**Background**

A regional plant-protection service treats small, steep and wet plots that tractors can't enter. It is tendering for a multi-rotor crop-spraying drone that folds, so that a two-person crew can carry it in a van and set it up at the field edge. The maker is a small-series equipment firm. It has its own milling, turning, routing, tube work, printing and assembly, and regular suppliers for castings, mouldings, sheet metal, laminates, circuit boards and coatings. About 200 drones a year are expected.

**Goals**

- Carry 10 L (10 kg) of spray liquid.
- Lift at least 1.6 times the full take-off weight, for gusts and quick stops.
- Hover for at least 8 minutes with a full tank.
- Spray at any rate from 1.2 to 3 L/min, evenly on both sides.
- Be unfolded by one person without tools.
- Be refilled with the batteries in place.

**Constraints**

- Folded, it stands by itself within 750 x 750 mm in plan and 900 mm in height, aerials included.
- Mass is at most 15 kg without batteries and liquid.
- It uses the service's batteries: two six-cell packs of 22.2 V and 16 Ah, each 65 mm wide, 4.5 kg together, with 8 mm bullet plugs. The supply is 44.4 V.
- Standing ready to fly, its spray outlets clear the ground by at least 75 mm.
- It survives a landing at three times its full weight, shared by its feet.
- It works in spray mist and dust, and is wiped down with a wet cloth.
- The price aim is 8,000 euros without batteries. Worn or broken parts must be replaceable singly.

The designer's answer:

**What has to be lifted**

The dry limit is 15 kg and I aim for 13. With 10 kg of liquid and 4.5 kg of packs that makes 27.5 kg; I work with 28 kg, or 275 N. A lift of 1.6 times needs 440 N.

I estimate 85 N from a 704 mm propeller at 4,000 rpm. Four give 340 N, only 1.24 times the weight. Six give 510 N, or 1.86 times. Eight would add two more arms, hinges and motors to the price for lift that nobody asked for. I take six.

Each rotor needs about 1.6 N m in hover and 2.9 N m at full thrust. The direct-drive motor is rated at 2 N m with a 4 N m peak, so hover is continuous and full thrust is for short bursts. At 100 rpm per volt, 2.9 N m takes about 30 A, or 32 A with losses, and the peak about 42 A, so a 60 A controller suits. No gearbox is needed.

**Folding 1.5 metres into a van**

The rotors stand 761 mm from the centre, which is also the distance between neighbours, so the tips pass 57 mm apart. The hinge faces lie 230 mm out and each arm is 531 mm to its rotor axis.

Folding the arms sideways along the body fails. An arm with its mount is 575 mm long, and its tip would still lie about 500 mm from the centre: a metre across against the 750 allowed. Folding them down like an umbrella gives about 650 x 570 mm. The folded arms reach below the feet, so the drone stands on the two side and two rear motor mounts. The legs can then stay fixed.

The pivot lies at the bottom of each joint face. Thrust makes 85 N x 0.531 m = 45 N m, and this presses the faces together. An arm folding upward would put that load on its latch. Here the latch carries only the arm's weight, about 7 N m on the heaviest arm, or 145 N at the latch.

That allows a hand-worked toggle: a rigid hook, a forked lever and a 4 mm polyurethane cord as the spring. The lever's pin goes 1.4 mm past centre. I estimate 300 N of preload. A threaded sleeve would hold too, but takes many turns on each of six arms.

If a lever were knocked open in flight, thrust would hold its arm up only until the rotor slowed; then the arm would drop with the blades still turning. To pass centre the lever's tail must rise by about 5 mm, and a red hook-and-loop strap, drawn tight round the tail and the socket, prevents that. It is 200 mm long, for a girth of about 150 mm. On a folded arm it is kept round the tube, and the model shows it there.

Folded arms must not flap. Flanged plastic bushes are pinched by the pivot nut for about 1.25 N m of friction, and picked shims take up the tolerance between each block and its socket.

**Plates and tubes on a budget**

The body is two plates 40 mm apart, with milled hinge blocks between them at the corners. The price decides the material. Carbon laminate is much stiffer, but dear over this area, so the plates, arm tubes and stalks are phenolic laminate. Two aluminium body plates of the same thickness would weigh about 0.8 kg more. Routing needs no dies, and tabbed walls locate themselves in slots.

The arm tube is 30 x 1.5 mm. At the socket's mouth the lever is 467 mm, so 85 N makes 39.7 N m on 912 mm³, or 44 MPa. Such laminate breaks at about 100 MPa in bending, but its fatigue life at the clamp's edge isn't shown and needs a repeated bending test. The stiffness is the compromise. With a modulus near 7 GPa the tip rises about 30 mm at full thrust. If flight tests show that this upsets the controls, a carbon tube of the same size goes into the same clamps.

Hinge blocks, sockets, mounts and clamps are milled from 6061-T6. At 1,200 of each arm fitting a year, I prefer that to paying for a die per fitting before the shapes have settled. The hook and lever are 7075-T6. Everything milled is anodised against the spray.

The blades repay a mould: 1,200 of each hand a year, in PA6-GF30. A 37 g blade with its centre about 160 mm out pulls 0.037 x 419² x 0.16 = 1.04 kN. The eye has (20 − 6.1) x 6 = 83 mm² left, so the pull alone makes 12 MPa there. Lift adds bending, which a spin test has to prove. The blades swing on shoulder screws and fold back along the arm, where a foam clip holds them.

**Liquid, legs and spray**

The tank is rotomoulded HDPE, since blow moulding would need a dearer tool for 200 a year. It holds about 10.6 L. A sump hangs through the tray to the outlet, and the filler stands out behind the body, clear of the packs.

Four 16 x 2 mm aluminium legs run down past the tank and bend outward by 49°. They are bent in the softer T4 temper, then aged to T6. Two cross tubes, four clamps and the tray tie them into a cradle. In the hard landing each foot takes 28 x 9.81 x 3 / 4 = 206 N, at 141 mm from the leg's upright part: 29 N m. At the set-screw hole about 220 mm³ is left, which gives 132 MPa.

Spinning cups make the droplets, because their size then follows the cup's speed more than the flow. One hangs under each side motor on a stalk that swings up for storage. A 1.4 mm orifice in each head evens out the flow: it drops about 0.3 bar at 0.6 L/min and 2.1 bar at 1.5. The 3.5 L/min diaphragm pump, flow meter, check valves and fittings are bought.

**Current, leads and hoses**

The packs are strapped to the hatch and joined in series. Hover takes 6 x 1.6 N m x 309 rad/s = 2.97 kW at the shafts, about 77 A with losses. Full thrust takes about 190 A. The sockets are rated at 200 A, and 300 A for 30 s. Leads of 16 mm² feed one distribution board with a 60 A fuse per motor.

Motor leads run inside the tubes and cross each hinge through windows with edges rounded to 1.5 mm. On the side arms the 6 mm spray hose goes the same way. The satellite antennas stand on folding masts, away from the heavy currents.

**Building and mending it**

Hinge blocks, boards and walls go on the bottom plate, and the top plate closes the body. The cradle with pump, legs and tank is built aside and bolted on. Each arm is a finished unit that takes one pivot bolt, its latch and its plugs, and on the side arms a hose. The boards' screws and plugs lie under the hatch, which is closed last. The pump comes off with its plate by four screws.

**Checking against the brief**

- Tank, 10 L: met, about 10.6 L.
- Lift, 1.6 times: 1.86 estimated, to be tested. 4,000 rpm needs 40 V of back-EMF alone, so full thrust fades as the packs run down, while the tank empties.
- Hover, 8 minutes: 16 Ah x 0.8 / 77 A gives 10 minutes; to be tested.
- Spray rate, 1.2 to 3 L/min, and even sides: to be tested at the pump's real pressure.
- Unfolding by one person without tools: no tools are needed, since latches, clips and straps are worked by hand. Doing it alone isn't met: the drone stands on four of its arms, must be let down about 180 mm onto its legs as they are raised, and tips when the first side arm lifts. Before release the legs' upright parts must grow by 200 mm, so that it stands on its feet folded too; that adds about 0.2 kg, and the room beside the folded blades and the footing on slopes have to be worked out. Unfolding by one person on those legs and the lever force are then to be tested. A latch strap left on its tube holds nothing, so the pilot checks all six before plugging in the packs; their grip when wet and dirty is to be tested.
- Refilling with packs in place: met, the filler's axis lies 45 mm behind the body's edge.
- Folded size: met, about 650 x 570 x 775 mm with masts up, against 750 x 750 x 900, and 795 mm high on the longer legs. Standing: to be tested on those. On the mounts it tips too easily: the centre of mass is only about 48 mm behind the front edge of support, and 34 mm with a full tank.
- Dry mass, 15 kg: 13 kg estimated, 13.2 kg with the longer legs, to be weighed.
- The service's packs: met, the strap slots leave 68 mm for their 65 mm width, and the sockets take 8 mm bullets.
- Outlet clearance, 75 mm: met. Even the shaft's end below the cup clears it by 95 mm, or 295 mm on the longer legs, less about 5 mm of arm sag.
- Hard landing: the legs hold by calculation, with 132 MPa against the 240 MPa or so at which 6061-T6 yields; a drop test is due, with some sideways drift too, since the longer legs give that twice the lever below the tray. A side arm then pulls about 430 N on its latch, more than the preload, so the joint opens briefly against the cord; how far, and whether hook and lever bear it and stay shut, must be worked out before release.
- Mist and wiping: to be tested. The body is open at its corners and strap slots, so both boards need a protective varnish, with their contacts masked; the model doesn't have it yet. The laminate's cut edges need a soak test.
- Price: not costed. Phenolic laminate, routed plates, few moulds and bought drives serve it. Single arms, blades and legs can be replaced. The stalk tubes, cross tubes and mast rods can't yet, being glued to their fittings: those joints must be clamped instead, or the buyer asked whether glued sets will do as spares.

There is no main fuse and no switch: the pilot disarms by radio and unplugs the packs. A short in the main leads could start a fire, so before release they need a main fuse, its place and rating still to be worked out: it must hold the motors' peak of about 250 A, or all six rotors stop. The model still has the shorter legs, and lacks the main fuse. The soft arm tubes are the first thing I would test.

design.py (build123d, millimetres) builds the pieces and their assembly, and ends with product, the parts list, where each made piece names the folder of its shop programs. Its other words: bodies: what moves as one, the first standing still; joins: how the copies of a body hold; joints: a tree, each at 0 in the pose drawn; stops: copies that meet at the end of a range; cables: drawn only; order: each copy with the way it comes from, and how far; show: about six seconds of the product at work; carries: the load of its use; yearly: how many are made in a year; spec: the ratings, loads, sizes and flows of such a product; drives: what moves each axis; tools: tool points with their payload; balances: it walks, flies, swims or balances. Part 1 of 4:

FILE: design.py
"""Six-rotor folding crop sprayer, 10 litres, standing folded on its motor mounts. The filler end (-y) is the rear."""
import math
from functools import cache

from build123d import *


# ---------------------------------------------------------------- skeleton
DECK_Z = 621
HINGE_R = 230  # centre to the hinges' joint faces
PIVOT_DROP = 23  # the fold pivot lies under the arm's axis
ARM_L = 531  # joint face to rotor axis
ARMS = range(6)  # 0 points right; 1 and 2 are the front, 4 and 5 the rear; the joints count from 1
SIDE_ARMS, FRONT_ARMS = (0, 3), (1, 2)
FOLD = (96, 106, 106, 90, 90, 90)  # degrees down from level
FOLD_END = (128.5, 106.5, 106.5, 128.5, 102.4, 106.5)  # where the tube meets the tray; the left rear one meets the pump first
CLEAR = {3: 3.4, 4: 4.5}  # clearance holes by thread
PITCH = {2.5: 0.45, 3: 0.5, 4: 0.7, 5: 0.8, 6: 1, 8: 1.25}
LEAD_IN, WIDE_LEAD_IN = 0.4, 0.8  # chamfers at pin holes, and at forks and tube seats
DOWEL_D, DOWEL_PRESS = 3, 0.02

# ---------------------------------------------------------------- body box
SHEET = 2
BODY_H = 40  # between the plates
AXIS_Z = DECK_Z - SHEET - BODY_H / 2
FLOOR_Z = DECK_Z - SHEET - BODY_H  # top of the bottom plate
BELLY_T = 2.5  # the bottom plate carries the legs
BELLY_Z = FLOOR_Z - BELLY_T
EDGE_R, CORNER_R = 205, 221.8  # centre to the long edges, and to the cut corners
REAR_NOTCH = (12, 20, 5)  # half widths at its bottom and mouth, depth
HOOK_NOTCH = (11, 3)
WALL_R, WALL_L = 195, 160
TAB_X, TAB_L, TAB_PLAY = 32, 21, 0.2
LEAD_NOTCH = (16, 6, 7)  # place, width and height in the rear wall
POST_R, POST_D = 176, 6
HATCH_D, HATCH_SCREW_R = 210, 101
OPENING_D = 188
STRAP_X, STRAP_Y, STRAP_W, STRAP_T = 72, 41, 20, 1.2
STRAP_SLOT = (4, 25)
STRAP_RISE = 48
SOCKET_Y, RED_X, BLACK_X, SOCKET_THREAD = -142, (-37, 18.5), (-18.5, 37), 10
GROMMETS, GROMMET_HOLE, GROMMET_BORE, GROMMET_D, GROMMET_LIP = [(150, -52), (-150, -52)], 16, 12, 20, 2
GROMMET_PLAY, GROMMET_SEAT = 0.2, 23  # the plate is spot-faced to the grommet's 2 mm
AERIALS, AERIAL_THREAD, AERIAL_PITCH, AERIAL_HOLE = [(150, 52), (-150, 52)], 6.35, 0.706, 6.5
AERIAL_STUD, AERIAL_SEAT, AERIAL_L = 11, 5, 60
PORT_AT, PORT_SIZE = (55, -12), (24, 14, 7)  # the controller's USB port, on the right rear wall

# ---------------------------------------------------------------- hinge: x outward from the joint face, z up from the arm's axis
HINGE_W, FACE_T, CHEEK_T = 44, 8, 8
BLOCK_L = 82
BLOCK_SCREW_X, BLOCK_SCREW_Y, BLOCK_SCREW_DEPTH = (-15, -35, -55, -75), 18, 8
BLOCK_DOWELS, BLOCK_DOWEL_L = [(-25, BLOCK_SCREW_Y), (-65, -BLOCK_SCREW_Y)], 8  # they aim the arm
CHEEK_WINDOW = (-51, 50, 20)  # middle, length, height
CHEEK_POCKET = (-14, 12, 30, 1.5)  # middle, length, height, depth
PIVOT_D, KNUCKLE_R, KNUCKLE_BLEND, KNUCKLE_ROOM = 5, 4.5, 3, 7.2
# The pivot is a friction hinge. Its bolt's shoulder ends 1 short of the lock nut, which is drawn tight until the socket's ears pinch the flanges of
# two bushes in the block's knuckle with 850 N: 1.25 N m, against the 0.95 of an arm that is pushed in as far as it goes
BUSH_D, BUSH_L, BUSH_FLANGE_D, BUSH_FLANGE_T, BUSH_PRESS = 7, 5, 11, 1, 0.04
PIVOT_WASHER_T, SIDE_PLAY = 1, 0.02
# A shim lies under each flange. The pair is picked, in steps of 0.05, so that the bushed knuckle goes into its own socket's fork with 0.05 of play at most.
SHIM_D, SHIM_BORE, SHIM_T = 10, 7.1, 0.3
WINDOW_W, WINDOW_Z, WINDOW_R, WINDOW_EDGE_R = 18, (-13, 11), 4, 1.5  # the leads bend over the rounded edges
TOP_PIN = (-4, 28)
PIN_D, PIN_PLAY, EYE_R, BOLT_HOLE = 4, 0.05, 4, 4.2
PIVOT_L, HOOK_PIN_L = 45, 45  # shoulder screws
HOOK_T, HOOK_SLOT, HOOK_SLOT_Z = 10, 10.4, 22.5
# The latch is a toggle. The lever's chin rides on the socket's ledge and lifts its nose to the lip, 0.85 deep in a polyurethane cord: 0.1 takes up the pins' play, the rest
# pulls the joint shut against the arm's weight. The lever's pin then lies 1.4 past centre, and its belly on the socket's boss.
HOOK_L, HOOK_SHUT = 25, 14.5  # between its pins; degrees down from level when latched
HOOK_SIDE = [(0, 0, 4.5), (10.2, 2, -3.1), (13, 2, -3.1), (HOOK_L, 0, EYE_R), (24.5, 3, 3.5), (18.5, 10.5, 1.5), (5, 10.5, 1.5)]  # eye, notch over the lip, eye, three corners of the back
LEVER_W, LEVER_SLOT_END, LEVER_SLOT_R, LEVER_PIN_L = 32, 9, 2.1, 25
LEVER_SIDE = [(-11.1, 3.65, 1.5), (-10.3, 2.15, 1), (-8.2, -1.3, -2.6), (0, 0, 5), (35.5, 2.5, 1)]  # nose, chin, throat, belly, tail
LEVER_POCKETS = {1: (7.6, 0), -1: (5.7, -1.2)}  # width and centre of the round end, by side: one sinks the pin's head, the other holds its nut by the flats
HOOK_HANG, LEVER_HANG = 62, 55.7  # degrees down from level
FLANGE_T, LIP_W, LIP, LIP_TOP = 8, 36, (9.9, 27.9, 1), 28.9
NOSE_SEAT, NOSE_SEAT_R, CORD_D = (6.5, 24.8), 2.1, 4  # a groove between the lip and a ledge, with the cord in its floor
LEDGE_X, LEDGE_Z, LEDGE_BLEND = 11, 21, 5.2  # the ledge's front and underside
FLANGE_WAIST, FLANGE_BEVEL_X, FLANGE_BEVEL_Z = (6, 18), 4.5, 22
BOSS_D, SOCKET_L, TUBE_START = 35, 64, 10
TUBE_D, TUBE_WALL, TUBE_PLAY = 30, 1.5, 0.05
EAR_X, EAR_L, EAR_W, EAR_Z, EAR_BOTTOM, SLIT, SLIT_START = (25, 51), 9, 12, -20.5, -24.5, 2, 15
TUBE_PIN_X, TUBE_PIN_D, TUBE_PIN_HOLE = 36, 2.5, 2.6
LATCH_STRAP_X = 75  # where the lever's strap is kept; in flight it goes round the lever's tail and the socket

# ---------------------------------------------------------------- motor mount: x from the rotor axis, z from the arm's axis
MOUNT_START, BOX_START, MOUNT_TIP = -114, -66, 44
MOUNT_TOP, MOUNT_HALF, SPLIT = 19, 18, 0.5
ROOF_T = 3.5
OCTAGON_FLAT, MOUNT_EAR_Y, EAR_BLEND = 7.5, 26, 6.5
CLAMP_PLAN = [(MOUNT_START, MOUNT_EAR_Y, 2), (-93, MOUNT_EAR_Y, 4), (-85, MOUNT_HALF, 6)]
BOX_WIDEST, BOX_END = (-20, 36), (MOUNT_TIP, 22)
BOX_PLAN = [(BOX_START, 25, 3), (-56, 33, 6), (*BOX_WIDEST, 50), (*BOX_END, 6)]
CAVITY_PLAN = [(-62, 19, 6), (-32, 30.5, 10), (-20, 32, 20), (27, 22, 10), (40, 8, 10)]
COVER_PLAN = [(-63, 23, 3), (-54, 32, 6), (-20, 34, 50), (MOUNT_TIP - 1, 21, 5)]
COVER_SCREWS = [(-50, 28.5), (-50, -28.5), (38, 17.5), (38, -17.5)]
COVER_SLOT = (-46, 17, 7)
MOUNT_SCREWS = [(x, y) for x in (-109, -98) for y in (21.5, -21.5)]
FIN_D, FIN_PITCH, FIN_FIRST, FINS = 3.5, 5.5, 9, 8
CHEVRON_X, CHEVRON, CHEVRON_W = (-104, -94, -84, -74), (4, 4), 2
LEAD_BORE, SHAFT_ROOM, PHASE_HOLE = 24, 12, (17, 9)
POD_PIN_X, POD_PIN_L, POD_SCREW_HOLE = -89, 5, 2.8  # under the cap's screw, a dowel sets the rotor's axis upright on the tube
TUBE_L = ARM_L + BOX_START - TUBE_START - 1
SUNK_HEAD = (9, 2.5)  # ISO 10642 M4: the speed controller lies over the motor's screws

# ---------------------------------------------------------------- motor and propeller
MOTOR_D, MOTOR_H, MOTOR_PCD, MOTOR_PILOT = 78, 43, 40, 8
MOTOR_SCREWS = [(MOTOR_PCD / 2 * math.cos(math.radians(a)), MOTOR_PCD / 2 * math.sin(math.radians(a))) for a in (45, 135, 225, 315)]
SLOTS, MAGNETS, STATOR_R, STACK_Z, AIR_GAP = 24, 28, 34, (10, 24), 0.4
BEARING, BEARING_Z = (12, 21, 5), (1.5, 21)  # 6801
HUB_SPAN, HUB_END_R, HUB_MID_R, HUB_T, HUB_STRAP_T = 42, 9, 14, 4.6, 3
HUB_BLOCK, HUB_SCREW_Y = (16, 32), 10
ROOT_D, ROOT_T, ROOT_HOLE = 20, 6, 6.1
BLADE_PIN_D, BLADE_PIN_L = 6, 16  # ISO 7379: the blade swings on the plain shoulder, and the nut is tight against its end
WASHER_D, WASHER_T = 16, 1  # nylon, on both sides of the root
# A wave spring under the root presses with 30 N: 0.09 N m of friction against the blade's own 0.05
WAVE_WASHER_OD = 16  # outer diameter
WAVE_WASHER_ID = 10.2  # inner diameter
WAVE_WASHER_T = 0.2  # sheet thickness
WAVE_WASHER_HIGH = 0.8  # working height, as drawn
WAVE_SEAT_D, WAVE_SEAT_DEPTH = WAVE_WASHER_OD + 0.3, 0.4
WAVE_SEAT_Z = HUB_T - WAVE_SEAT_DEPTH
WAVE_GAP = WAVE_WASHER_HIGH - WAVE_SEAT_DEPTH
HUB_GAP = WAVE_GAP + ROOT_T + 2 * WASHER_T
ROOT_Z = HUB_T + WAVE_GAP + WASHER_T
BLADE_Z = MOUNT_TOP + MOTOR_H + ROOT_Z + ROOT_T / 2
BLADE_FOLD = 93
# A rotor lifts 85 N at 4000 rpm and 2.9 N m; the loaded 28 kg hover at 2950 rpm and 1.6 N m.
# Rows: span, chord, lead of the mid-chord, pitch, thickness, camber, edge land.
BLADE_ROWS = [(8, ROOT_D, 0, 0, ROOT_T, 0, ROOT_T), (18, 21, 0, 3, 6, 0, 4), (32, 26, -1, 11, 5.4, 0.4, 2.2), (50, 35, -3, 18, 4.6, 1, 1.2), (75, 40, -4, 19, 4, 1.4, 1), (110, 40, -4, 17, 3.6, 1.5, 1),
              (170, 35, -3, 13.5, 3.1, 1.3, 1), (230, 28, -1.5, 11, 2.5, 1, 1), (275, 21, 0, 9.5, 2, 0.7, 1), (300, 16, 0.5, 9, 1.7, 0.5, 1), (307, 13, 1, 9, 1.5, 0.4, 1), (310, 8, 1.5, 9, 1.3, 0.2, 1)]
CLIP_X, CLIP_T, CLIP_HOLE = 266, 15, 27  # closed-cell EVA, 120 kg/m3, 50 Shore C
CLIP_PLAN = [(-9, 11.5), (-28, 21, 5), (-28, 42, 8), (25, 54, 30), (86, 54, 10)]
CLIP_NOTCH, CLIP_NOTCH_AT = [(12, 1.6), (18, 1.6), (27, 7, 1.6)], (30, 90, -30, -90)
CLIP_SLOT_Y, CLIP_SLOT, CLIP_TICK, CLIP_TICK_PITCH = 26, (4, 36), (13, 3.2), 9

# ---------------------------------------------------------------- stalk and atomiser
STALK_PIVOT = (29, -46)  # in the mount's frame
BRACKET_X, BRACKET_W, BRACKET_FOOT_W, BRACKET_FOOT_T = (19, 43), 24, 44, 4
STALK_EYE_R, STALK_EYE_W, STALK_EYE_L, STALK_SEAT = 8, 16, 32, 20
# Three nested disc springs press one sprung cheek on two nylon washers with 630 N: about 1 N m against the stalk's 0.4
FRICTION_WASHER, FRICTION_SEAT = (12, 1), (12.1, 0.5)  # across, thick or deep
SPRING_D, SPRING_BORE, SPRING_T, SPRING_CONE, SPRING_TRAVEL, SPRINGS, PLAIN_WASHER_T = 8, 4.2, 0.4, 0.2, 0.15, 3, 0.8
FORK_PLAY, FORK_RELIEF, FORK_SLIT = 0.06, 5, 1
FORK_W = STALK_EYE_W + 2 * (FRICTION_WASHER[1] - FRICTION_SEAT[1]) + FORK_PLAY
STALK_D, STALK_WALL, GLUE_PLAY = 12, 2, 0.1
HEAD_AT = 176  # pivot to the atomiser's sleeve
HEAD_SEAT, HEAD_L, HEAD_BORE = 26, 66, 26
HEAD_OUTSIDE = [(7.5, 0), (8, 0.5), (8, 28), (21, 40), (21, HEAD_L)]
HEAD_ROOM_Z, HEAD_LEAD_D = 42, 8
HEAD_HOLE_R, HEAD_SCREW_AT, CHANNEL_AT, CHANNEL_D, INLET_Z, INLET_SEAT = 17, (0, 120, 240), 60, 3.5, 41, 12
INLET_DRILL, INLET_DEPTH, RING_BORE, RING_CORD, RING_SEAT = 4.2, 10, 4, 1, (6.2, 0.8)  # an O-ring seals the channel under the lid
ORIFICE_D, ORIFICE_L = 1.4, 2  # 0.23 bar at 0.5 L/min and 2.8 at 1.75, so that both heads take the same
LID_D, LID_T, LID_SPIGOT, LID_HOLE, DISC_MOTOR_PITCH = 50, 4, 1.5, 8, 16
DISC_Z, DISC_D, DISC_RIM, DISC_H, DISC_TIP_D, DISC_FLOOR, DISC_LIP = HEAD_L + LID_T + 1, 54, 4, 21, 26, 4, 1.5
GROOVES, GROOVE_D, GROOVE_DEPTH, GROOVE_START = 48, 2, 0.7, 13  # they deepen up the cup from that level, and notch its rim
DISC_MOTOR_D, DISC_MOTOR_L = 24, 20
STALK_L = HEAD_AT + HEAD_SEAT - (STALK_EYE_L - STALK_SEAT)
STALK_STRAP_X = 372

# ---------------------------------------------------------------- antenna masts
MAST_R = HINGE_R + BLOCK_SCREW_X[2]
FOOT_REACH, FOOT_ARM_W, FOOT_T = 22, 7, 2.5
MAST_POST_D, MAST_POST_H, MAST_PIVOT_Z, MAST_SLOT, MAST_SLOT_Z, MAST_PIN = 9, 14, 11, 3.2, 6.5, 2
TONGUE_T, MAST_THREAD, KNUCKLE_Z = 3, 8, (16.5, 31)
COLLAR_OUTSIDE = [(6, 0), (6.5, 0.5), (6.5, 20), (4.9, 27.5)]
COLLAR_BORE, COLLAR_BORE_L, COLLAR_LIFT = 9.1, 14, 15
ROD_D, ROD_Z, ROD_L = 4, 21, 116
SEAT_Z, SEAT_DEPTH, SEAT_OUTSIDE = 129, 8, [(3.5, 0), (4.5, 6), (12, 10), (12, 12)]
ANTENNA_D, ANTENNA_H = 56, 13
LEAD_D, MAST_TIE_Z, MAST_TIE = 3, (48, 115), (2.5, 1)  # the antenna's lead; width and thickness of its ties

# ---------------------------------------------------------------- legs, cradle, tank and pump
LEG_X, FRONT_Y, REAR_Y, LEG_D, LEG_WALL = 130, 114, -132, 16, 2
LEG_AZIMUTH, LEG_SPLAY, LEG_BEND_R, LEG_UPRIGHT, LEG_SLANT = 45, 49, 48, 240, 165
LEG_TIP_H, LEG_TIP_R, LEG_PLUG_L, LEG_PLUG_GRIP = 7, 5, 14, 0.2  # the rubber foot ends flush with the tube
LEG_BOLT_Z = 17  # under the bottom plate
LEG_SOCKET, LEG_PLAY = [(20, 0), (20, 5), (12, 5), (12, 27.5), (11.5, 28)], 0.1
LEG_SCREW_R, LEG_SCREW_AT = 16.5, (60, 180, 300)
TANK_W, TANK_L, TANK_Z, TANK_SHOULDER = 232, 330, (421, 560), (80, 522)
TANK_WALL = 3.3
SPOUT_Y, SPOUT_W, SPOUT_TOP, SPOUT_CHIN, SPOUT_SLOPE = -250, 92, 541, 499, 24
NECK_D, NECK_TOP = 77, 562
NECK_PITCH, NECK_TURNS, NECK_THREAD_Z, NECK_PLAY = 5, 2, -14, 0.3
RIDGE_H, RIDGE_BASE, RIDGE_CREST = 1.5, 3.2, 1.6  # the moulded thread
# A sump hangs through the tray, falling to the outlet at its front. The tank holds 10.6 L
SUMP_W, SUMP_L, SUMP_Z, SUMP_R, SUMP_EDGE_R = 150, 200, 394, 14, 10
SUMP_FLOOR = [(-94, 404), (30, SUMP_Z), (88, SUMP_Z)]
OUTLET_Y, OUTLET_HOLE, OUTLET_D, OUTLET_L, OUTLET_THREAD, OUTLET_PITCH = 56, 32, 36, 10, 26.44, 1.814  # a spin-welded boss, G 3/4
STRAINER_SLOTS, STRAINER_SLOT = 32, 0.5  # much finer than the atomisers' orifices
BREATHER_Y, BREATHER_HOLE = 40, 10  # the crown lies above the spout's roof, and fills only if it is vented
CAP_D, CAP_H, CAP_T = 86, 23, 2.5
CAP_SPIGOT_D, GASKET_FREE, GASKET_T = 69, 2, 1.6  # the gaskets before and after tightening
TRAY_T = 3
TRAY_Z = TANK_Z[0] - TRAY_T
TRAY_WINDOW, TRAY_EAR = (SUMP_W + 10, SUMP_L + 10, 8), (14, 25)
BAR_D, BAR_WALL, BAR_DROP, BAR_SEAT = 16, 1.5, 17, 14  # the cross tubes' axis lies BAR_DROP under the tray
BAR_Z = TRAY_Z - BAR_DROP
CRADLE_H, CRADLE_R, CRADLE_REACH, CRADLE_WING, CRADLE_SCREW_Y, CRADLE_LUG = 28, 12, 26, 23, 18, (20, 12, 16.5)
CLAMP_PLAY, STOP_DROP, STOP_HOLE, STOP_L = 0.1, 5, 3.1, 6  # a set screw in a hole of the leg fixes its height and splay
BAR_L = 2 * (LEG_X - CRADLE_REACH + BAR_SEAT)
PUMP_CLAMP_X, PUMP_CLAMP_T, PUMP_CLAMP_W, PUMP_CLAMP_TOP, PUMP_PINCH_Z = (-88, -36), 10, 24, 16, 12
PUMP_WING, PUMP_CLAMP_SCREW_Y = (37, 4), 33  # the plate's screws lie beside the pump, so that both come off together
PUMP_PLATE_Z = TRAY_Z - CRADLE_H - SHEET
PUMP_PLATE = [(-110, -104, 5), (-110, -158, 5), (-94, -170, 5), (18, -170, 5), (18, -104, 5), (-20, -104, 5), (-20, -60, 5), (-70, -60, 5), (-70, -93, 5), (-96, -93, 5)]
PUMP_AT, PUMP_FEET = (-43, -136, 347), [(x, y) for x in (-58, -12) for y in (-16, 20)]
PUMP_PORT, PUMP_FOOT_H = (37, -4), 15
TEE_AT, TEE_SCREW = (-4, -155, PUMP_PLATE_Z + SHEET + 7), (11, -9)
METER_AT, METER_SCREW_X, METER_SCREW_Y, METER_LUG_T = (-45, -76), 19, 11, 5
VALVE_D, VALVE_L, VALVE_Z, TIE_W, TIE_T = 11.6, 37, 472, 3.6, 1.2  # check valves on the rear legs stop the hoses siphoning
VALVE_OUT = (LEG_D + VALVE_D) / 2
TANK_STRAP_X, TANK_STRAP_W, TANK_STRAP_T = 71, 11, 1

# ---------------------------------------------------------------- boards and avionics
SPACER_H = 10
BOARD_Z = FLOOR_Z + SPACER_H
# Both boards, with their fuses, screws and plugs, lie under the hatch.
PDB_X, PDB_Y, PDB_T, BOARD_HOLE = 64, (-68, 38), 2, 3.2
PDB_HOLES = [(x, y) for x in (-58, 58) for y in (-62, 32)]
XT60_X, XT60_Y = 56, (-12, 14, 14, -12, -38, -38)  # by arm
XT60_PITCH, XT60_PIN_X, XT60_HOLE, XT60_TAB, XT60_SLOT = 7.2, -5, 2.7, (1, 6.75), (1.7, 0.6)  # XT60PW: two pins and two tabs
BATTERY_PADS, BATTERY_HOLE, TERMINAL_D, TERMINAL_H = [(-13, -54), (13, -54)], 9.1, 13, 9  # plus, minus
LUG_T, LUG_W, LUG_D, LUG_L, LUG_BARREL = 2, 12, 7.5, 24, (5.5, 11)
MODULE_PLUG, SPRAY_FEED_PLUG, VH_PITCH, NV_PITCH = (43, 30), (-43, 30), 3.96, 5  # JST VH; the pump has a JST NV, which no 44 V lead fits
SPRAY_AT, SPRAY_T = (0, 66), 1.6
SPRAY_HALF = [(72, -24), (72, -10), (46, 14), (22, 24)]
SPRAY_OUTLINE = [*SPRAY_HALF, *[(-x, y) for x, y in reversed(SPRAY_HALF)]]
SPRAY_PLUGS = {"supply": (-32, 5), "pump": (-12, 18), "left disc": (-45, 2), "right disc": (45, 2), "control": (11, 19), "meter": (35, 11)}
SPRAY_HOLES = [(side * x, y) for side in (1, -1) for x, y in ((66, -18), (23, 18))]
FC_SIZE, FC_SOCKET_Z, FC_SOCKET_PITCH, PAD_T = (48, 72, 18), 12, 14, 3
ESC_SIZE, ESC_X, PHASE_SOCKET, PHASE_PITCH, PHASE_Z = (66, 38, 19), -25, (3.5, 6), 6, 1
MODULE_SIZE, RECEIVER_SIZE, CUP_DROP = (54, 34, 14), (26, 20, 12), 14.5  # the battery sockets' solder holes lie CUP_DROP under the deck
BAY_R = 128  # small units lie on this circle, between the arms

UP, DOWN = (Align.CENTER, Align.CENTER, Align.MIN), (Align.CENTER, Align.CENTER, Align.MAX)
CUT, KEEP = Mode.SUBTRACT, Mode.INTERSECT


# ================================================================ sketch helpers
def polar(r, degrees):
    return r * math.cos(math.radians(degrees)), r * math.sin(math.radians(degrees))


def swung(point, degrees):
    return polar(math.hypot(*point), math.degrees(math.atan2(point[1], point[0])) + degrees)


def both_sides(half):
    return [*half, *[(x, -y, *r) for x, y, *r in reversed(half)]]


def outline(corners):
    """A polygon; a third number rounds that corner."""
    with BuildSketch() as sketch:
        Polygon(*[c[:2] for c in corners], align=None)
        for x, y, *r in corners:
            if r:
                fillet(sketch.vertices().sort_by_distance((x, y, 0))[0], r[0])
    return sketch.sketch


def belt(circles):
    """The outline round circles (x, y, r), anticlockwise: a negative radius is a hollow, 0 a sharp corner."""
    runs = []
    for (x0, y0, r0), (x1, y1, r1) in zip(circles, [*circles[1:], circles[0]]):
        way = math.atan2(y1 - y0, x1 - x0) - math.asin((r1 - r0) / math.hypot(x1 - x0, y1 - y0))
        side = Vector(math.sin(way), -math.cos(way))
        runs.append((Vector(x0, y0) + side * r0, Vector(x1, y1) + side * r1))
    with BuildSketch() as sketch:
        with BuildLine():
            for (start, end), (following, _) in zip(runs, [*runs[1:], runs[0]]):
                Line(start, end)
                if (following - end).length > 1e-6:
                    TangentArc(end, following, tangent=end - start)
        make_face()
    return sketch.sketch


def spun(profile, plane=Plane.XZ):
    """A half section (r, z) revolved about the plane's upright."""
    with BuildPart() as part:
        with BuildSketch(plane):
            add(outline(profile))
        revolve(axis=Axis(plane.origin, plane.y_dir))
    return part.part


def drilled(d, depth, way, *mouths):
    return [Solid.make_cylinder(d / 2, depth, Plane(origin=mouth, z_dir=way)) for mouth in mouths]


def sunk(d, size, way, *mouths):
    """The 45 degree lead-in of holes."""
    return [Solid.make_cone(d / 2 + size, d / 2, size, Plane(origin=mouth, z_dir=way)) for mouth in mouths]


def flare(width, level, outward):
    """The lead-in of a fork's mouth at that z, as a sketch across x."""
    inner, outer = width / 2, width / 2 + WIDE_LEAD_IN
    return Plane.YZ * outline([(-outer, level), (-inner, level - outward * WIDE_LEAD_IN), (inner, level - outward * WIDE_LEAD_IN), (outer, level)])


def tube(d, wall, length):
    with BuildPart() as part:
        with BuildSketch():
            Circle(d / 2)
            Circle(d / 2 - wall, mode=CUT)
        extrude(amount=length)
    return part.part


# ================================================================ body box
BLOCK_HOLES = [swung((HINGE_R + x, y), 60 * k) for k in ARMS for x in BLOCK_SCREW_X for y in (BLOCK_SCREW_Y, -BLOCK_SCREW_Y)]
DOWEL_HOLES = [swung((HINGE_R + x, y), 60 * k) for k in ARMS for x, y in BLOCK_DOWELS]
POSTS = [polar(POST_R, 30 + 60 * k) for k in ARMS]
HATCH_POSTS = [polar(HATCH_SCREW_R, 60 * k) for k in ARMS]
LEGS = [(LEG_X, FRONT_Y, LEG_AZIMUTH), (-LEG_X, FRONT_Y, 180 - LEG_AZIMUTH), (-LEG_X, REAR_Y, 180 + LEG_AZIMUTH), (LEG_X, REAR_Y, -LEG_AZIMUTH)]
LEG_HOLES = [(x + polar(LEG_SCREW_R, a + b)[0], y + polar(LEG_SCREW_R, a + b)[1]) for x, y, a in LEGS for b in LEG_SCREW_AT]
SPACERS = [*PDB_HOLES, *[(SPRAY_AT[0] + x, SPRAY_AT[1] + y) for x, y in SPRAY_HOLES]]
TOP_HOLES = [*BLOCK_HOLES, *POSTS, *HATCH_POSTS]
BOTTOM_HOLES = [*TOP_HOLES, *LEG_HOLES, *SPACERS]


def plate_sketch():
    """A hexagon with its corners cut off for the hinges, slots for the walls' tabs and a notch over the filler cap."""
    half = (EDGE_R - CORNER_R * math.cos(math.radians(30))) * 2
    corners = [swung((CORNER_R, y), 60 * k) for k in ARMS for y in (-half, half)]
    narrow, wide, deep = REAR_NOTCH
    corners[10:10] = [(-wide, -EDGE_R, 5), (-narrow, deep - EDGE_R, 5), (narrow, deep - EDGE_R, 5), (wide, -EDGE_R, 5)]
    with BuildSketch() as sketch:
        add(outline(corners))
        with PolarLocations(WALL_R, 6, start_angle=30):
            with Locations((0, TAB_X), (0, -TAB_X)):
                SlotCenterToCenter(TAB_L + TAB_PLAY, SHEET + TAB_PLAY, rotation=90, mode=CUT)
    return sketch.sketch


def make_top_plate():
    with BuildPart() as part:
        with BuildSketch():
            add(plate_sketch())
            Circle(OPENING_D / 2, mode=CUT)
            with PolarLocations(CORNER_R, 6):
                RectangleRounded(2 * HOOK_NOTCH[1], HOOK_NOTCH[0], 2.1, mode=CUT)
            with Locations(*TOP_HOLES):
                Circle(CLEAR[3] / 2, mode=CUT)
            with Locations(*[(x, SOCKET_Y) for x in (*RED_X, *BLACK_X)]):
                Circle(SOCKET_THREAD / 2 + 0.1, mode=CUT)
        extrude(amount=SHEET)
    return part.part


def make_bottom_plate():
    with BuildPart() as part:
        with BuildSketch():
            add(plate_sketch())
            with Locations(*BOTTOM_HOLES):
                Circle(CLEAR[3] / 2, mode=CUT)
            with Locations(*GROMMETS):
                Circle((GROMMET_HOLE + GROMMET_PLAY) / 2, mode=CUT)
            with Locations(*DOWEL_HOLES):
                Circle((DOWEL_D + PIN_PLAY) / 2, mode=CUT)
            with Locations(*AERIALS):
                Circle(AERIAL_HOLE / 2, mode=CUT)
        extrude(amount=BELLY_T)
        add(drilled(GROMMET_SEAT, BELLY_T, (0, 0, 1), *[(x, y, SHEET) for x, y in GROMMETS]), mode=CUT)
    return part.part


def make_hatch():
    with BuildPart() as part:
        with BuildSketch():
            Circle(HATCH_D / 2)
            with Locations(*HATCH_POSTS):
                Circle(CLEAR[3] / 2, mode=CUT)
            with GridLocations(STRAP_X, 2 * STRAP_Y, 3, 2):
                SlotOverall(STRAP_SLOT[1], STRAP_SLOT[0], rotation=90, mode=CUT)
        extrude(amount=SHEET)
    return part.part


def wall_sketch():
    with BuildSketch() as sketch:
        Rectangle(WALL_L, BODY_H)
        with Locations((TAB_X, 0), (-TAB_X, 0)):
            Rectangle(TAB_L, BODY_H + 2 * SHEET)
            with GridLocations(TAB_L + 2.2, BODY_H, 2, 2):
                Circle(1.1, mode=CUT)  # reliefs at the tabs' roots
    return sketch.sketch


def make_side_wall():
    with BuildPart() as part:
        extrude(wall_sketch(), amount=SHEET)
    return part.part


def make_rear_wall():
    at, wide, high = LEAD_NOTCH
    with BuildPart() as part:
        with BuildSketch():
            add(wall_sketch())
            with Locations((at, -BODY_H / 2)):
                SlotOverall(2 * high, wide, rotation=90, mode=CUT)
        extrude(amount=SHEET)
    return part.part


# ================================================================ hinge and latch
def window_sketch():
    with BuildSketch() as sketch:
        with Locations((0, sum(WINDOW_Z) / 2)):
            RectangleRounded(WINDOW_W, WINDOW_Z[1] - WINDOW_Z[0], WINDOW_R)
    return sketch.sketch


def window_edges(part):
    return part.faces().filter_by(Axis.X).sort_by_distance((0, WINDOW_W / 2 + 1, 0))[0].inner_wires()[0].edges()


BETWEEN_CHEEKS = HINGE_W - 2 * CHEEK_T
KNUCKLE_W, EAR_GAP = BETWEEN_CHEEKS - 2 * (BUSH_FLANGE_T + SHIM_T), BETWEEN_CHEEKS + 2 * SIDE_PLAY
BUSH_SEAT = BUSH_L - BUSH_FLANGE_T - SHIM_T + 0.5
BLEND_Z = math.sqrt((KNUCKLE_R + KNUCKLE_BLEND) ** 2 - KNUCKLE_BLEND**2)
HEEL = [(-FACE_T, -BODY_H / 2), (0, KNUCKLE_ROOM - PIVOT_DROP)]  # the slope under each cheek


def make_hinge_block():
    with BuildPart() as part:
        with BuildSketch(Plane.XZ):  # face plate and middle knuckle
            add(belt([(0, -PIVOT_DROP, KNUCKLE_R), (KNUCKLE_BLEND, BLEND_Z - PIVOT_DROP + 0.01, -KNUCKLE_BLEND), (*TOP_PIN, EYE_R), (-FACE_T, -BODY_H / 2 - 2, 0)]))
        extrude(amount=HINGE_W / 2, both=True)
        for side in (1, -1):  # room for the socket's ears
            with BuildSketch(Plane.XZ.offset(side * HINGE_W / 2)):
                Polygon(*HEEL, (FACE_T, HEEL[1][1]), (FACE_T, -BODY_H), (-FACE_T, -BODY_H), align=None)
            extrude(amount=(HINGE_W - KNUCKLE_W) / 2, both=True, mode=CUT)
        with BuildSketch():
            with Locations((-(BLOCK_L + FACE_T) / 2, 0)):
                Rectangle(BLOCK_L - FACE_T, HINGE_W)
            with Locations((-FACE_T - BLOCK_L, 0)):
                RectangleRounded(2 * BLOCK_L, BETWEEN_CHEEKS, 5.2, mode=CUT)
        extrude(amount=BODY_H / 2, both=True)
        with BuildSketch(Plane.XZ):
            with Locations((CHEEK_WINDOW[0], 0)):
                RectangleRounded(*CHEEK_WINDOW[1:], 6)
        extrude(amount=HINGE_W, both=True, mode=CUT)
        for side in (1, -1):
            with BuildSketch(Plane.XZ.offset(side * HINGE_W / 2)):
                with Locations((CHEEK_POCKET[0], 0)):
                    RectangleRounded(*CHEEK_POCKET[1:3], 4)
            extrude(amount=CHEEK_POCKET[3], both=True, mode=CUT)
        extrude(Plane.YZ * window_sketch(), amount=2 * FACE_T, both=True, mode=CUT)
        fillet(window_edges(part), WINDOW_EDGE_R)
        with Locations((TOP_PIN[0], 0, HOOK_SLOT_Z)):
            Box(2 * FACE_T, HOOK_SLOT, BODY_H, align=UP, mode=CUT)
        extrude(flare(HOOK_SLOT, TOP_PIN[1] + EYE_R, 1), amount=FACE_T, both=True, mode=CUT)
        mouth = (TOP_PIN[0], HINGE_W / 2, TOP_PIN[1])
        add([*drilled(PIN_D + PIN_PLAY, HINGE_W, (0, -1, 0), mouth), *sunk(PIN_D + PIN_PLAY, LEAD_IN, (0, -1, 0), mouth)], mode=CUT)
        add(drilled(PIVOT_D + PIN_PLAY, KNUCKLE_W, (0, -1, 0), (0, KNUCKLE_W / 2, -PIVOT_DROP)), mode=CUT)
        for side in (1, -1):
            add(drilled(BUSH_D, BUSH_SEAT, (0, -side, 0), (0, side * KNUCKLE_W / 2, -PIVOT_DROP)), mode=CUT)
        add(drilled(DOWEL_D - DOWEL_PRESS, BLOCK_DOWEL_L - BELLY_T, (0, 0, 1), *[(x, y, -BODY_H / 2) for x, y in BLOCK_DOWELS]), mode=CUT)
        for side in (1, -1):  # tapped M3
            add(drilled(3, BLOCK_SCREW_DEPTH, (0, 0, -side), *[(x, y, side * BODY_H / 2) for x in BLOCK_SCREW_X for y in (BLOCK_SCREW_Y, -BLOCK_SCREW_Y)]), mode=CUT)
    return part.part


LEDGE_HOLLOW = (math.sqrt((BOSS_D / 2 + LEDGE_BLEND) ** 2 - (LEDGE_Z - LEDGE_BLEND) ** 2) + 0.01, LEDGE_Z - LEDGE_BLEND)


def make_arm_socket():
    low, keel = -BODY_H, BOSS_D / 2 * math.tan(math.radians(22.5))
    with BuildPart() as part:
        with BuildSketch(Plane.XZ):  # flange with its ears, and the ledge, seat and lip for the latch
            add(belt([(0, -PIVOT_DROP, KNUCKLE_R), (FLANGE_T, -PIVOT_DROP, 0), (FLANGE_T, LEDGE_Z, 0), (LEDGE_X, LEDGE_Z, 0), (LEDGE_X, NOSE_SEAT[1] - NOSE_SEAT_R, 0), (*NOSE_SEAT, -NOSE_SEAT_R), LIP,
                      (FLANGE_BEVEL_X, LIP_TOP, 0), (0, FLANGE_BEVEL_Z, 0), (-KNUCKLE_BLEND, BLEND_Z - PIVOT_DROP + 0.01, -KNUCKLE_BLEND)]))
        extrude(amount=HINGE_W / 2, both=True)
        with BuildSketch(Plane.YZ):
            waist = [(HINGE_W / 2, low), (HINGE_W / 2, FLANGE_WAIST[0], 10), (LIP_W / 2, FLANGE_WAIST[1], 10), (LIP_W / 2, -low)]
            add(outline([*waist, *[(-y, *rest) for y, *rest in reversed(waist)]]))
        extrude(amount=SOCKET_L, both=True, mode=KEEP)
        with Locations((0, 0, KNUCKLE_ROOM - PIVOT_DROP)):
            Box(2 * FLANGE_T, EAR_GAP, BODY_H, align=DOWN, mode=CUT)
        extrude(flare(EAR_GAP, -PIVOT_DROP - KNUCKLE_R, -1), amount=FLANGE_T, both=True, mode=CUT)
        with BuildSketch(Plane.YZ.offset(FLANGE_T)):  # the ledge stands on the boss
            (y, z), edge = LEDGE_HOLLOW, LIP_W / 2 - 1
            add(belt([(0, 0, BOSS_D / 2), (y, z, -LEDGE_BLEND), (edge, LEDGE_Z, 0), (edge, LEDGE_Z + 1, 0), (-edge, LEDGE_Z + 1, 0), (-edge, LEDGE_Z, 0), (-y, z, -LEDGE_BLEND)]))
        extrude(amount=LEDGE_X - FLANGE_T)
        with BuildSketch(Plane.YZ.offset(FLANGE_T)):  # boss, flat underneath for the clamp ears
            add(belt([(0, 0, BOSS_D / 2), (-keel, -BOSS_D / 2, 0), (keel, -BOSS_D / 2, 0)]))
        extrude(amount=SOCKET_L - FLANGE_T)
        with BuildSketch(Plane.XZ):
            for x in EAR_X:
                add(outline([(x - EAR_L / 2, -BOSS_D / 2), (x - EAR_L / 2, EAR_BOTTOM, 3), (x + EAR_L / 2, EAR_BOTTOM, 3), (x + EAR_L / 2, -BOSS_D / 2)]))
        extrude(amount=EAR_W / 2, both=True)
        add(drilled(TUBE_D + TUBE_PLAY, SOCKET_L, (1, 0, 0), (TUBE_START, 0, 0)), mode=CUT)
        add(sunk(TUBE_D + TUBE_PLAY, WIDE_LEAD_IN, (-1, 0, 0), (SOCKET_L, 0, 0)), mode=CUT)
        extrude(Plane.YZ * window_sketch(), amount=2 * TUBE_START, both=True, mode=CUT)
        fillet(window_edges(part), WINDOW_EDGE_R)
        with BuildSketch():
            with Locations((SOCKET_L, 0)):
                SlotOverall(2 * (SOCKET_L - SLIT_START), SLIT)
        extrude(amount=low, mode=CUT)
        add(drilled(CLEAR[3], EAR_W, (0, 1, 0), *[(x, 0, EAR_Z) for x in EAR_X]), mode=CUT)
        add(drilled(3, EAR_W, (0, -1, 0), *[(x, 0, EAR_Z) for x in EAR_X]), mode=CUT)  # tapped M3
        add(drilled(TUBE_PIN_D, HINGE_W, (0, -1, 0), (TUBE_PIN_X, HINGE_W / 2, 0)), mode=CUT)  # tapped M2.5
        mouth = (0, HINGE_W / 2, -PIVOT_DROP)
        add([*drilled(PIVOT_D + PIN_PLAY, HINGE_W, (0, -1, 0), mouth), *sunk(PIVOT_D + PIN_PLAY, LEAD_IN, (0, -1, 0), mouth)], mode=CUT)
    return part.part


def make_pivot_bush():
    """Origin under its flange."""
    bore, r, rim, end = (PIVOT_D + PIN_PLAY) / 2, (BUSH_D + BUSH_PRESS) / 2, BUSH_FLANGE_D / 2, BUSH_FLANGE_T - BUSH_L
    return spun([(bore, end), (r - 0.3, end), (r, end + 0.5), (r, 0), (rim, 0), (rim, BUSH_FLANGE_T, 0.2), (bore + 0.3, BUSH_FLANGE_T), (bore, BUSH_FLANGE_T - 0.3)])


def make_latch_cord():
    with BuildPart() as part:
        Cylinder(CORD_D / 2, LEVER_W)
    return part.part


def make_latch_strap():
    """The lever's second catch, kept in two turns round the arm's tube."""
    return tube(TUBE_D + 4 * STRAP_T, 2 * STRAP_T, STRAP_W)


HOOK_EYES = [(0, 0), (HOOK_L, 0)]


def make_latch_hook():
    """A stout link that bridges the socket's lip. Origin on the top pin, x toward the lever's pin."""
    with BuildPart() as part:
        with BuildSketch(Plane.XZ):
            add(belt(HOOK_SIDE))
            with Locations(*HOOK_EYES):
                Circle((PIN_D + PIN_PLAY) / 2, mode=CUT)
        extrude(amount=HOOK_T / 2, both=True)
        add(sunk(PIN_D + PIN_PLAY, LEAD_IN, (0, -1, 0), *[(x, HOOK_T / 2, z) for x, z in HOOK_EYES]), mode=CUT)
    return part.part


def make_latch_lever():
    """Origin on its pin, as latched: the forked nose is in the socket's seat, the belly on its boss."""
    with BuildPart() as part:
        with BuildSketch(Plane.XZ):
            add(belt(LEVER_SIDE))
        extrude(amount=LEVER_W / 2, both=True)
        with BuildSketch():
            with Locations((LEVER_SLOT_END, 0)):
                RectangleRounded(3 * LEVER_SLOT_END, HOOK_SLOT, LEVER_SLOT_R, align=(Align.MAX, Align.CENTER))
        extrude(amount=LEVER_W, both=True, mode=CUT)
        for side, (wide, z) in LEVER_POCKETS.items():
            with BuildSketch(Plane.XZ.offset(-side * LEVER_W / 2)):
                SlotCenterPoint((0, z + wide), (0, z), wide)
            extrude(amount=(LEVER_W - LEVER_PIN_L) / 2, both=True, mode=CUT)
        mouth = (0, LEVER_PIN_L / 2, 0)
        add([*drilled(PIN_D + PIN_PLAY, LEVER_PIN_L, (0, -1, 0), mouth), *sunk(PIN_D + PIN_PLAY, LEAD_IN, (0, -1, 0), mouth)], mode=CUT)
    return part.part


# ================================================================ arm and motor mount
POD_PIN_AT = ARM_L + POD_PIN_X - TUBE_START


def make_arm_tube():
    """Its +x side lies underneath."""
    with BuildPart() as part:
        add(tube(TUBE_D, TUBE_WALL, TUBE_L))
        add(drilled(TUBE_PIN_HOLE, 2 * TUBE_D, (0, -1, 0), (0, TUBE_D, TUBE_PIN_X - TUBE_START)), mode=CUT)
        add([*drilled(DOWEL_D + PIN_PLAY, TUBE_D, (1, 0, 0), (0, 0, POD_PIN_AT)), *drilled(POD_SCREW_HOLE, TUBE_D, (-1, 0, 0), (0, 0, POD_PIN_AT))], mode=CUT)
    return part.part


FIN_WAY = math.degrees(math.atan2(BOX_END[1] - BOX_WIDEST[1], BOX_END[0] - BOX_WIDEST[0]))
FIN_HOLES = both_sides([(BOX_WIDEST[0] + x, BOX_WIDEST[1] + y) for x, y in (polar(FIN_FIRST + n * FIN_PITCH, FIN_WAY) for n in range(FINS))])


def clamp_sketch(side):
    """Half of the octagonal tube clamp with its ears, seen along the arm; side 1 is the cap."""
    half = [(MOUNT_EAR_Y + 1, SPLIT), (MOUNT_EAR_Y + 1, OCTAGON_FLAT), (MOUNT_HALF, OCTAGON_FLAT, *[EAR_BLEND] * (side < 0)), (OCTAGON_FLAT, MOUNT_HALF)]
    with BuildSketch() as sketch:
        add(outline([*[(side * y, side * z, *r) for y, z, *r in half], *[(-side * y, side * z, *r) for y, z, *r in reversed(half)]]))
        Circle(TUBE_D / 2, mode=CUT)
    return sketch.sketch


def make_motor_mount():
    with BuildPart() as part:
        with BuildSketch(Plane.XY.offset(-MOUNT_HALF)):
            add(outline(both_sides([*CLAMP_PLAN, (BOX_START, MOUNT_HALF, 4.1), *BOX_PLAN])))
            with Locations(*FIN_HOLES):
                Circle(FIN_D / 2, mode=CUT)
        extrude(amount=MOUNT_HALF + MOUNT_TOP)
        with BuildSketch(Plane.YZ.offset(BOX_START)):
            Rectangle(4 * MOUNT_EAR_Y, 4 * MOUNT_TOP)
            add(clamp_sketch(-1), mode=CUT)
        extrude(amount=MOUNT_START, mode=CUT)
        with BuildSketch(Plane.XY.offset(MOUNT_TOP - ROOF_T)):  # room for the speed controller
            add(outline(both_sides(CAVITY_PLAN)))
        extrude(amount=-BODY_H, mode=CUT)
        with BuildSketch(Plane.XY.offset(-MOUNT_HALF)):
            for x in CHEVRON_X:
                for side in (1, -1):
                    SlotCenterPoint((x - CHEVRON[0] / 2, side * CHEVRON[1] / 2), (x, 0), CHEVRON_W)
        extrude(amount=MOUNT_HALF / 2, mode=CUT)
        add(drilled(LEAD_BORE, 12, (1, 0, 0), (BOX_START, 0, 0)), mode=CUT)
        roof = lambda *spots: [(x, y, MOUNT_TOP) for x, y in spots]
        add(drilled(CLEAR[4], ROOF_T, (0, 0, -1), *roof(*MOTOR_SCREWS)), mode=CUT)
        add(sunk(CLEAR[4], (SUNK_HEAD[0] - CLEAR[4]) / 2, (0, 0, 1), *[(x, y, MOUNT_TOP - ROOF_T) for x, y in MOTOR_SCREWS]), mode=CUT)
        add(drilled(DOWEL_D - DOWEL_PRESS, MOUNT_HALF, (0, 0, -1), (POD_PIN_X, 0, 0)), mode=CUT)
        add(drilled(SHAFT_ROOM, ROOF_T, (0, 0, -1), *roof((0, 0))), mode=CUT)
        add(drilled(PHASE_HOLE[1], ROOF_T, (0, 0, -1), *roof((PHASE_HOLE[0], 0))), mode=CUT)
        add(drilled(3, BLOCK_SCREW_DEPTH, (0, 0, 1), *[(x, y, -MOUNT_HALF) for x, y in COVER_SCREWS]), mode=CUT)  # tapped M3
        add(drilled(3, MOUNT_HALF, (0, 0, -1), *[(x, y, 0) for x, y in MOUNT_SCREWS]), mode=CUT)  # tapped M3
    return part.part


def make_mount_cap():
    with BuildPart() as part:
        extrude(outline(both_sides([*CLAMP_PLAN, (BOX_START - SPLIT, MOUNT_HALF)])), amount=MOUNT_HALF)
        extrude(Plane.YZ * clamp_sketch(1), amount=-2 * MOUNT_START, both=True, mode=KEEP)
        add(drilled(CLEAR[3], MOUNT_HALF, (0, 0, 1), *[(x, y, 0) for x, y in MOUNT_SCREWS]), mode=CUT)
        add(drilled(TUBE_PIN_D, MOUNT_HALF, (0, 0, 1), (POD_PIN_X, 0, 0)), mode=CUT)  # tapped M2.5
    return part.part


def make_mount_cover():
    with BuildPart() as part:
        with BuildSketch():
            add(outline(both_sides(COVER_PLAN)))
            with Locations(*COVER_SCREWS):
                Circle(CLEAR[3] / 2, mode=CUT)
            with Locations((COVER_SLOT[0], 0)):
                SlotOverall(*COVER_SLOT[1:], mode=CUT)
        extrude(amount=SHEET)
    return part.part


def make_lead_bush():
    """Keeps the phase leads off the roof's edge."""
    r = PHASE_HOLE[1] / 2 + 0.03
    return spun([(r - 0.8, -1), (r + 1, -1), (r + 1, 0), (r, 0), (r, ROOF_T - 0.5), (r - 0.3, ROOF_T), (r - 0.8, ROOF_T)])


# ================================================================ motor, bought as a unit
def make_motor_base():
    seat, top = BEARING[1] / 2, BEARING_Z[1] + BEARING[2]
    with BuildPart() as part:
        add(spun([(seat, 0), (34, 0), (36, 2), (36, 5), (24, 5), (24, 7), (13, 7), (13, top), (seat, top), (seat, BEARING_Z[1]), (9, BEARING_Z[1]), (9, BEARING_Z[0] + BEARING[2]), (seat, BEARING_Z[0] + BEARING[2])]))
        add(drilled(4, 6, (0, 0, 1), *[(x, y, 0) for x, y in MOTOR_SCREWS]), mode=CUT)
        add(drilled(PHASE_HOLE[1] - 1, 7, (0, 0, 1), (PHASE_HOLE[0] + 0.5, 0, 0)), mode=CUT)
        with BuildSketch():
            with PolarLocations(29, 8, start_angle=22.5):
                SlotOverall(14, 5, rotation=90)
        extrude(amount=5, mode=CUT)
    return part.part


def make_motor_stator():
    with BuildPart() as part:
        with BuildSketch(Plane.XY.offset(STACK_Z[0])):
            Circle(23)
            with PolarLocations(27.5, SLOTS):
                Rectangle(11, 2.6)
            with PolarLocations(STATOR_R - 0.5, SLOTS):
                Rectangle(2, 7)
            Circle(STATOR_R, mode=KEEP)
            Circle(13, mode=CUT)
        extrude(amount=STACK_Z[1] - STACK_Z[0])
    return part.part


def make_motor_windings():
    stack = STACK_Z[1] - STACK_Z[0]
    with BuildPart() as part:
        with Locations((0, 0, sum(STACK_Z) / 2)):
            with PolarLocations(27.8, SLOTS):
                Box(8.4, 5.6, stack + 4.4)
                Box(9, 2.7, stack + 0.2, mode=CUT)
        add(spun([(15, STACK_Z[0] - 2.4), (23.8, STACK_Z[0] - 2.4), (23.8, STACK_Z[0] - 0.6), (15, STACK_Z[0] - 0.6)]))  # the phases' ring
    return part.part

def make_motor_magnets():
    with BuildPart() as part:
        with BuildSketch(Plane.XY.offset(STACK_Z[0] - 0.5)):
            Circle(MOTOR_D / 2 - 1)
            Circle(STATOR_R + AIR_GAP + 2, mode=CUT)
            with PolarLocations(STATOR_R + AIR_GAP + 1.2, MAGNETS):
                Rectangle(2.4, 6)
        extrude(amount=STACK_Z[1] - STACK_Z[0] + 1)
    return part.part


def make_motor_bell():
    r, shaft, top = MOTOR_D / 2, BEARING[0] / 2 - 0.02, BEARING_Z[1] + BEARING[2]
    with BuildPart() as part:
        add(spun([(0, 0.4), (7.2, 0.4), (7.2, BEARING_Z[0]), (shaft, BEARING_Z[0]), (shaft, top), (7.2, top), (7.2, 29), (14, 30), (r - 3, 30), (r - 1, 28), (r - 1, 6), (r, 6), (r, 31, 2), (r - 3, 33), (16, 34),
                  (HUB_MID_R, MOTOR_H), (MOTOR_PILOT / 2 - 0.02, MOTOR_H), (MOTOR_PILOT / 2 - 0.02, MOTOR_H + 2.5), (MOTOR_PILOT / 2 - 0.5, MOTOR_H + 3), (0, MOTOR_H + 3)]))
        with BuildSketch(Plane.XY.offset(29)):
            with PolarLocations(26, 6, start_angle=30):
                SlotOverall(18, 9, rotation=90)
        extrude(amount=6, mode=CUT)
        add(drilled(4, 11, (0, 0, -1), (0, HUB_SCREW_Y, MOTOR_H), (0, -HUB_SCREW_Y, MOTOR_H)), mode=CUT)
    return part.part


def make_motor_bearing():
    return tube(BEARING[1], (BEARING[1] - BEARING[0]) / 2, BEARING[2])


# ================================================================ propeller
HUB_HOLES, BLADE_HOLES = [(0, -HUB_SCREW_Y), (0, HUB_SCREW_Y)], [(0, -HUB_SPAN), (0, HUB_SPAN)]


def hub_sketch():
    with BuildSketch() as sketch:
        add(belt([(0, -HUB_SPAN, HUB_END_R), (0, 0, HUB_MID_R), (0, HUB_SPAN, HUB_END_R), (0, 0, HUB_MID_R)]))
    return sketch.sketch


def make_hub():
    with BuildPart() as part:
        extrude(hub_sketch(), amount=HUB_T)
        with BuildSketch():
            RectangleRounded(*HUB_BLOCK, 5)
        extrude(amount=HUB_T + HUB_GAP)
        add(drilled(BOLT_HOLE, HUB_T + HUB_GAP, (0, 0, 1), *[(x, y, 0) for x, y in HUB_HOLES]), mode=CUT)
        add(drilled(MOTOR_PILOT, HUB_T + HUB_GAP, (0, 0, 1), (0, 0, 0)), mode=CUT)
        pivots = [(x, y, WAVE_SEAT_Z) for x, y in BLADE_HOLES]
        add(drilled(WAVE_SEAT_D, WAVE_SEAT_DEPTH, (0, 0, 1), *pivots), mode=CUT)
        add([*drilled(BLADE_PIN_D + PIN_PLAY, WAVE_SEAT_Z, (0, 0, -1), *pivots), *sunk(BLADE_PIN_D + PIN_PLAY, LEAD_IN, (0, 0, -1), *pivots)], mode=CUT)
    return part.part


def make_hub_strap():
    with BuildPart() as part:
        with BuildSketch():
            add(hub_sketch())
            with Locations(*HUB_HOLES):
                Circle(BOLT_HOLE / 2, mode=CUT)
            with Locations(*BLADE_HOLES):
                Circle((BLADE_PIN_D + PIN_PLAY) / 2, mode=CUT)
            Circle(MOTOR_PILOT / 2, mode=CUT)
        extrude(amount=HUB_STRAP_T)
    return part.part


def blade_line(row, hand, rise):
    """Trailing edge, crest and leading edge of a section: rise 1 is the upper face, -1 the lower, 0 the camber line."""
    x, chord, lead, pitch, thick, camber, land = row
    slope = math.tan(math.radians(pitch))
    return [Vector(x, hand * (lead + y), y * slope + z) for y, z in ((-chord / 2, rise * land / 2), (0.1 * chord, camber + rise * thick / 2), (chord / 2, rise * land / 2))]


def blade(hand):
    sections = []
    for row in BLADE_ROWS:
        upper, lower = blade_line(row, hand, 1), blade_line(row, hand, -1)
        sections.append(Wire([Edge.make_spline(upper, parameters=[0, 0.6, 1]), Edge.make_line(upper[2], lower[2]), Edge.make_spline(lower[::-1], parameters=[0, 0.4, 1]), Edge.make_line(lower[0], upper[0])]))
    with BuildPart() as part:
        with BuildSketch():  # the root runs into the shank at its full width and thickness
            add(belt([(0, 0, ROOT_D / 2), (BLADE_ROWS[0][0], -ROOT_D / 2, 0), (BLADE_ROWS[0][0], ROOT_D / 2, 0)]))
            Circle(ROOT_HOLE / 2, mode=CUT)
        extrude(amount=ROOT_T / 2, both=True)
        add(Solid.make_loft(sections, ruled=True))
    return part.part


def make_blade_ccw():
    return blade(1)


def make_blade_cw():
    return blade(-1)


def make_blade_clip():
    """Foam: its jaws go over the tube at the origin, and the combed slots take the blades' tips."""
    with BuildPart() as part:
        with BuildSketch():
            add(outline(both_sides(CLIP_PLAN)))
            Circle(CLIP_HOLE / 2, mode=CUT)
            for angle in CLIP_NOTCH_AT:
                add(outline(both_sides(CLIP_NOTCH)), rotation=angle, mode=CUT)
            with Locations((BLADE_Z, CLIP_SLOT_Y), (BLADE_Z, -CLIP_SLOT_Y)):
                SlotOverall(CLIP_SLOT[1], CLIP_SLOT[0], rotation=90, mode=CUT)
                with GridLocations(0, CLIP_TICK_PITCH, 1, 4):
                    SlotOverall(*CLIP_TICK, mode=CUT)
        extrude(amount=CLIP_T)
    return part.part


# ================================================================ stalk and atomiser
BRACKET_TOP = -MOUNT_HALF - SHEET
FORK_WALL_X, FORK_FLOOR_Z = STALK_PIVOT[0] + STALK_EYE_R + 0.05, STALK_PIVOT[1] + STALK_EYE_R + 0.05


def make_stalk_bracket():
    """In the mount's frame. The fork's floor stops the stalk stowed, its wall stops it hanging."""
    bottom, middle = STALK_PIVOT[1] - STALK_EYE_R, sum(BRACKET_X) / 2
    with BuildPart() as part:
        with BuildSketch(Plane.XY.offset(BRACKET_TOP)):
            with Locations((middle, 0)):
                RectangleRounded(BRACKET_X[1] - BRACKET_X[0], BRACKET_FOOT_W, 4)
        extrude(amount=-BRACKET_FOOT_T)
        with BuildSketch(Plane.XY.offset(BRACKET_TOP)):
            with Locations((middle, 0)):
                Rectangle(BRACKET_X[1] - BRACKET_X[0], BRACKET_W)
        extrude(amount=bottom - BRACKET_TOP)
        with BuildSketch(Plane.XY.offset(FORK_FLOOR_Z)):
            with Locations((FORK_WALL_X, 0)):
                Rectangle(BRACKET_W, FORK_W, align=(Align.MAX, Align.CENTER))
                with Locations((0, (FORK_W - FORK_RELIEF) / 2), (0, (FORK_RELIEF - FORK_W) / 2)):
                    Circle(FORK_RELIEF / 2)
        extrude(amount=bottom, mode=CUT)
        extrude(flare(FORK_W, bottom, -1), amount=BRACKET_X[1], mode=CUT)
        with Locations((middle, (FORK_W - FORK_SLIT) / 2, BRACKET_TOP - BRACKET_FOOT_T)):  # frees one cheek
            Box(2 * BRACKET_W, FORK_SLIT, BODY_H, align=DOWN, mode=CUT)
        add(drilled(BOLT_HOLE, BRACKET_W, (0, -1, 0), (STALK_PIVOT[0], BRACKET_W / 2, STALK_PIVOT[1])), mode=CUT)
        add(drilled(CLEAR[3], BRACKET_FOOT_T, (0, 0, -1), *[(x, y, BRACKET_TOP) for x, y in COVER_SCREWS[2:]]), mode=CUT)
    return part.part


def make_stalk_eye():
    """Origin on the pivot, z along the stalk."""
    with BuildPart() as part:
        with BuildSketch(Plane.XZ):
            add(belt([(0, 0, STALK_EYE_R), (STALK_EYE_R, STALK_EYE_L, 0), (-STALK_EYE_R, STALK_EYE_L, 0)]))
            Circle(BOLT_HOLE / 2, mode=CUT)
        extrude(amount=STALK_EYE_W / 2, both=True)
        for side in (1, -1):
            add(drilled(*FRICTION_SEAT, (0, -side, 0), (0, side * STALK_EYE_W / 2, 0)), mode=CUT)
        add(drilled(STALK_D + GLUE_PLAY, STALK_SEAT, (0, 0, -1), (0, 0, STALK_EYE_L)), mode=CUT)
    return part.part


STALK_LEAD_HOLE = (34, 6)  # from the tube's start, diameter


def make_stalk_tube():
    with BuildPart() as part:
        add(tube(STALK_D, STALK_WALL, STALK_L))
        add(drilled(STALK_LEAD_HOLE[1], STALK_D, (0, -1, 0), (0, 0, STALK_LEAD_HOLE[0])), mode=CUT)
    return part.part


HEAD_SCREWS = [polar(HEAD_HOLE_R, a) for a in HEAD_SCREW_AT]
CHANNEL = polar(HEAD_HOLE_R, CHANNEL_AT)
DISC_MOTOR_SCREWS = [(0, DISC_MOTOR_PITCH / 2), (0, -DISC_MOTOR_PITCH / 2)]
DISC_OUTSIDE = [(DISC_D / 2, 0), (DISC_D / 2, DISC_RIM), (DISC_TIP_D / 2, DISC_H)]
DISC_INSIDE = [(DISC_TIP_D / 2 + 1, DISC_H - DISC_FLOOR), (DISC_D / 2 - DISC_LIP, 0)]
CHANNEL_Z = INLET_Z + INLET_DEPTH + ORIFICE_L
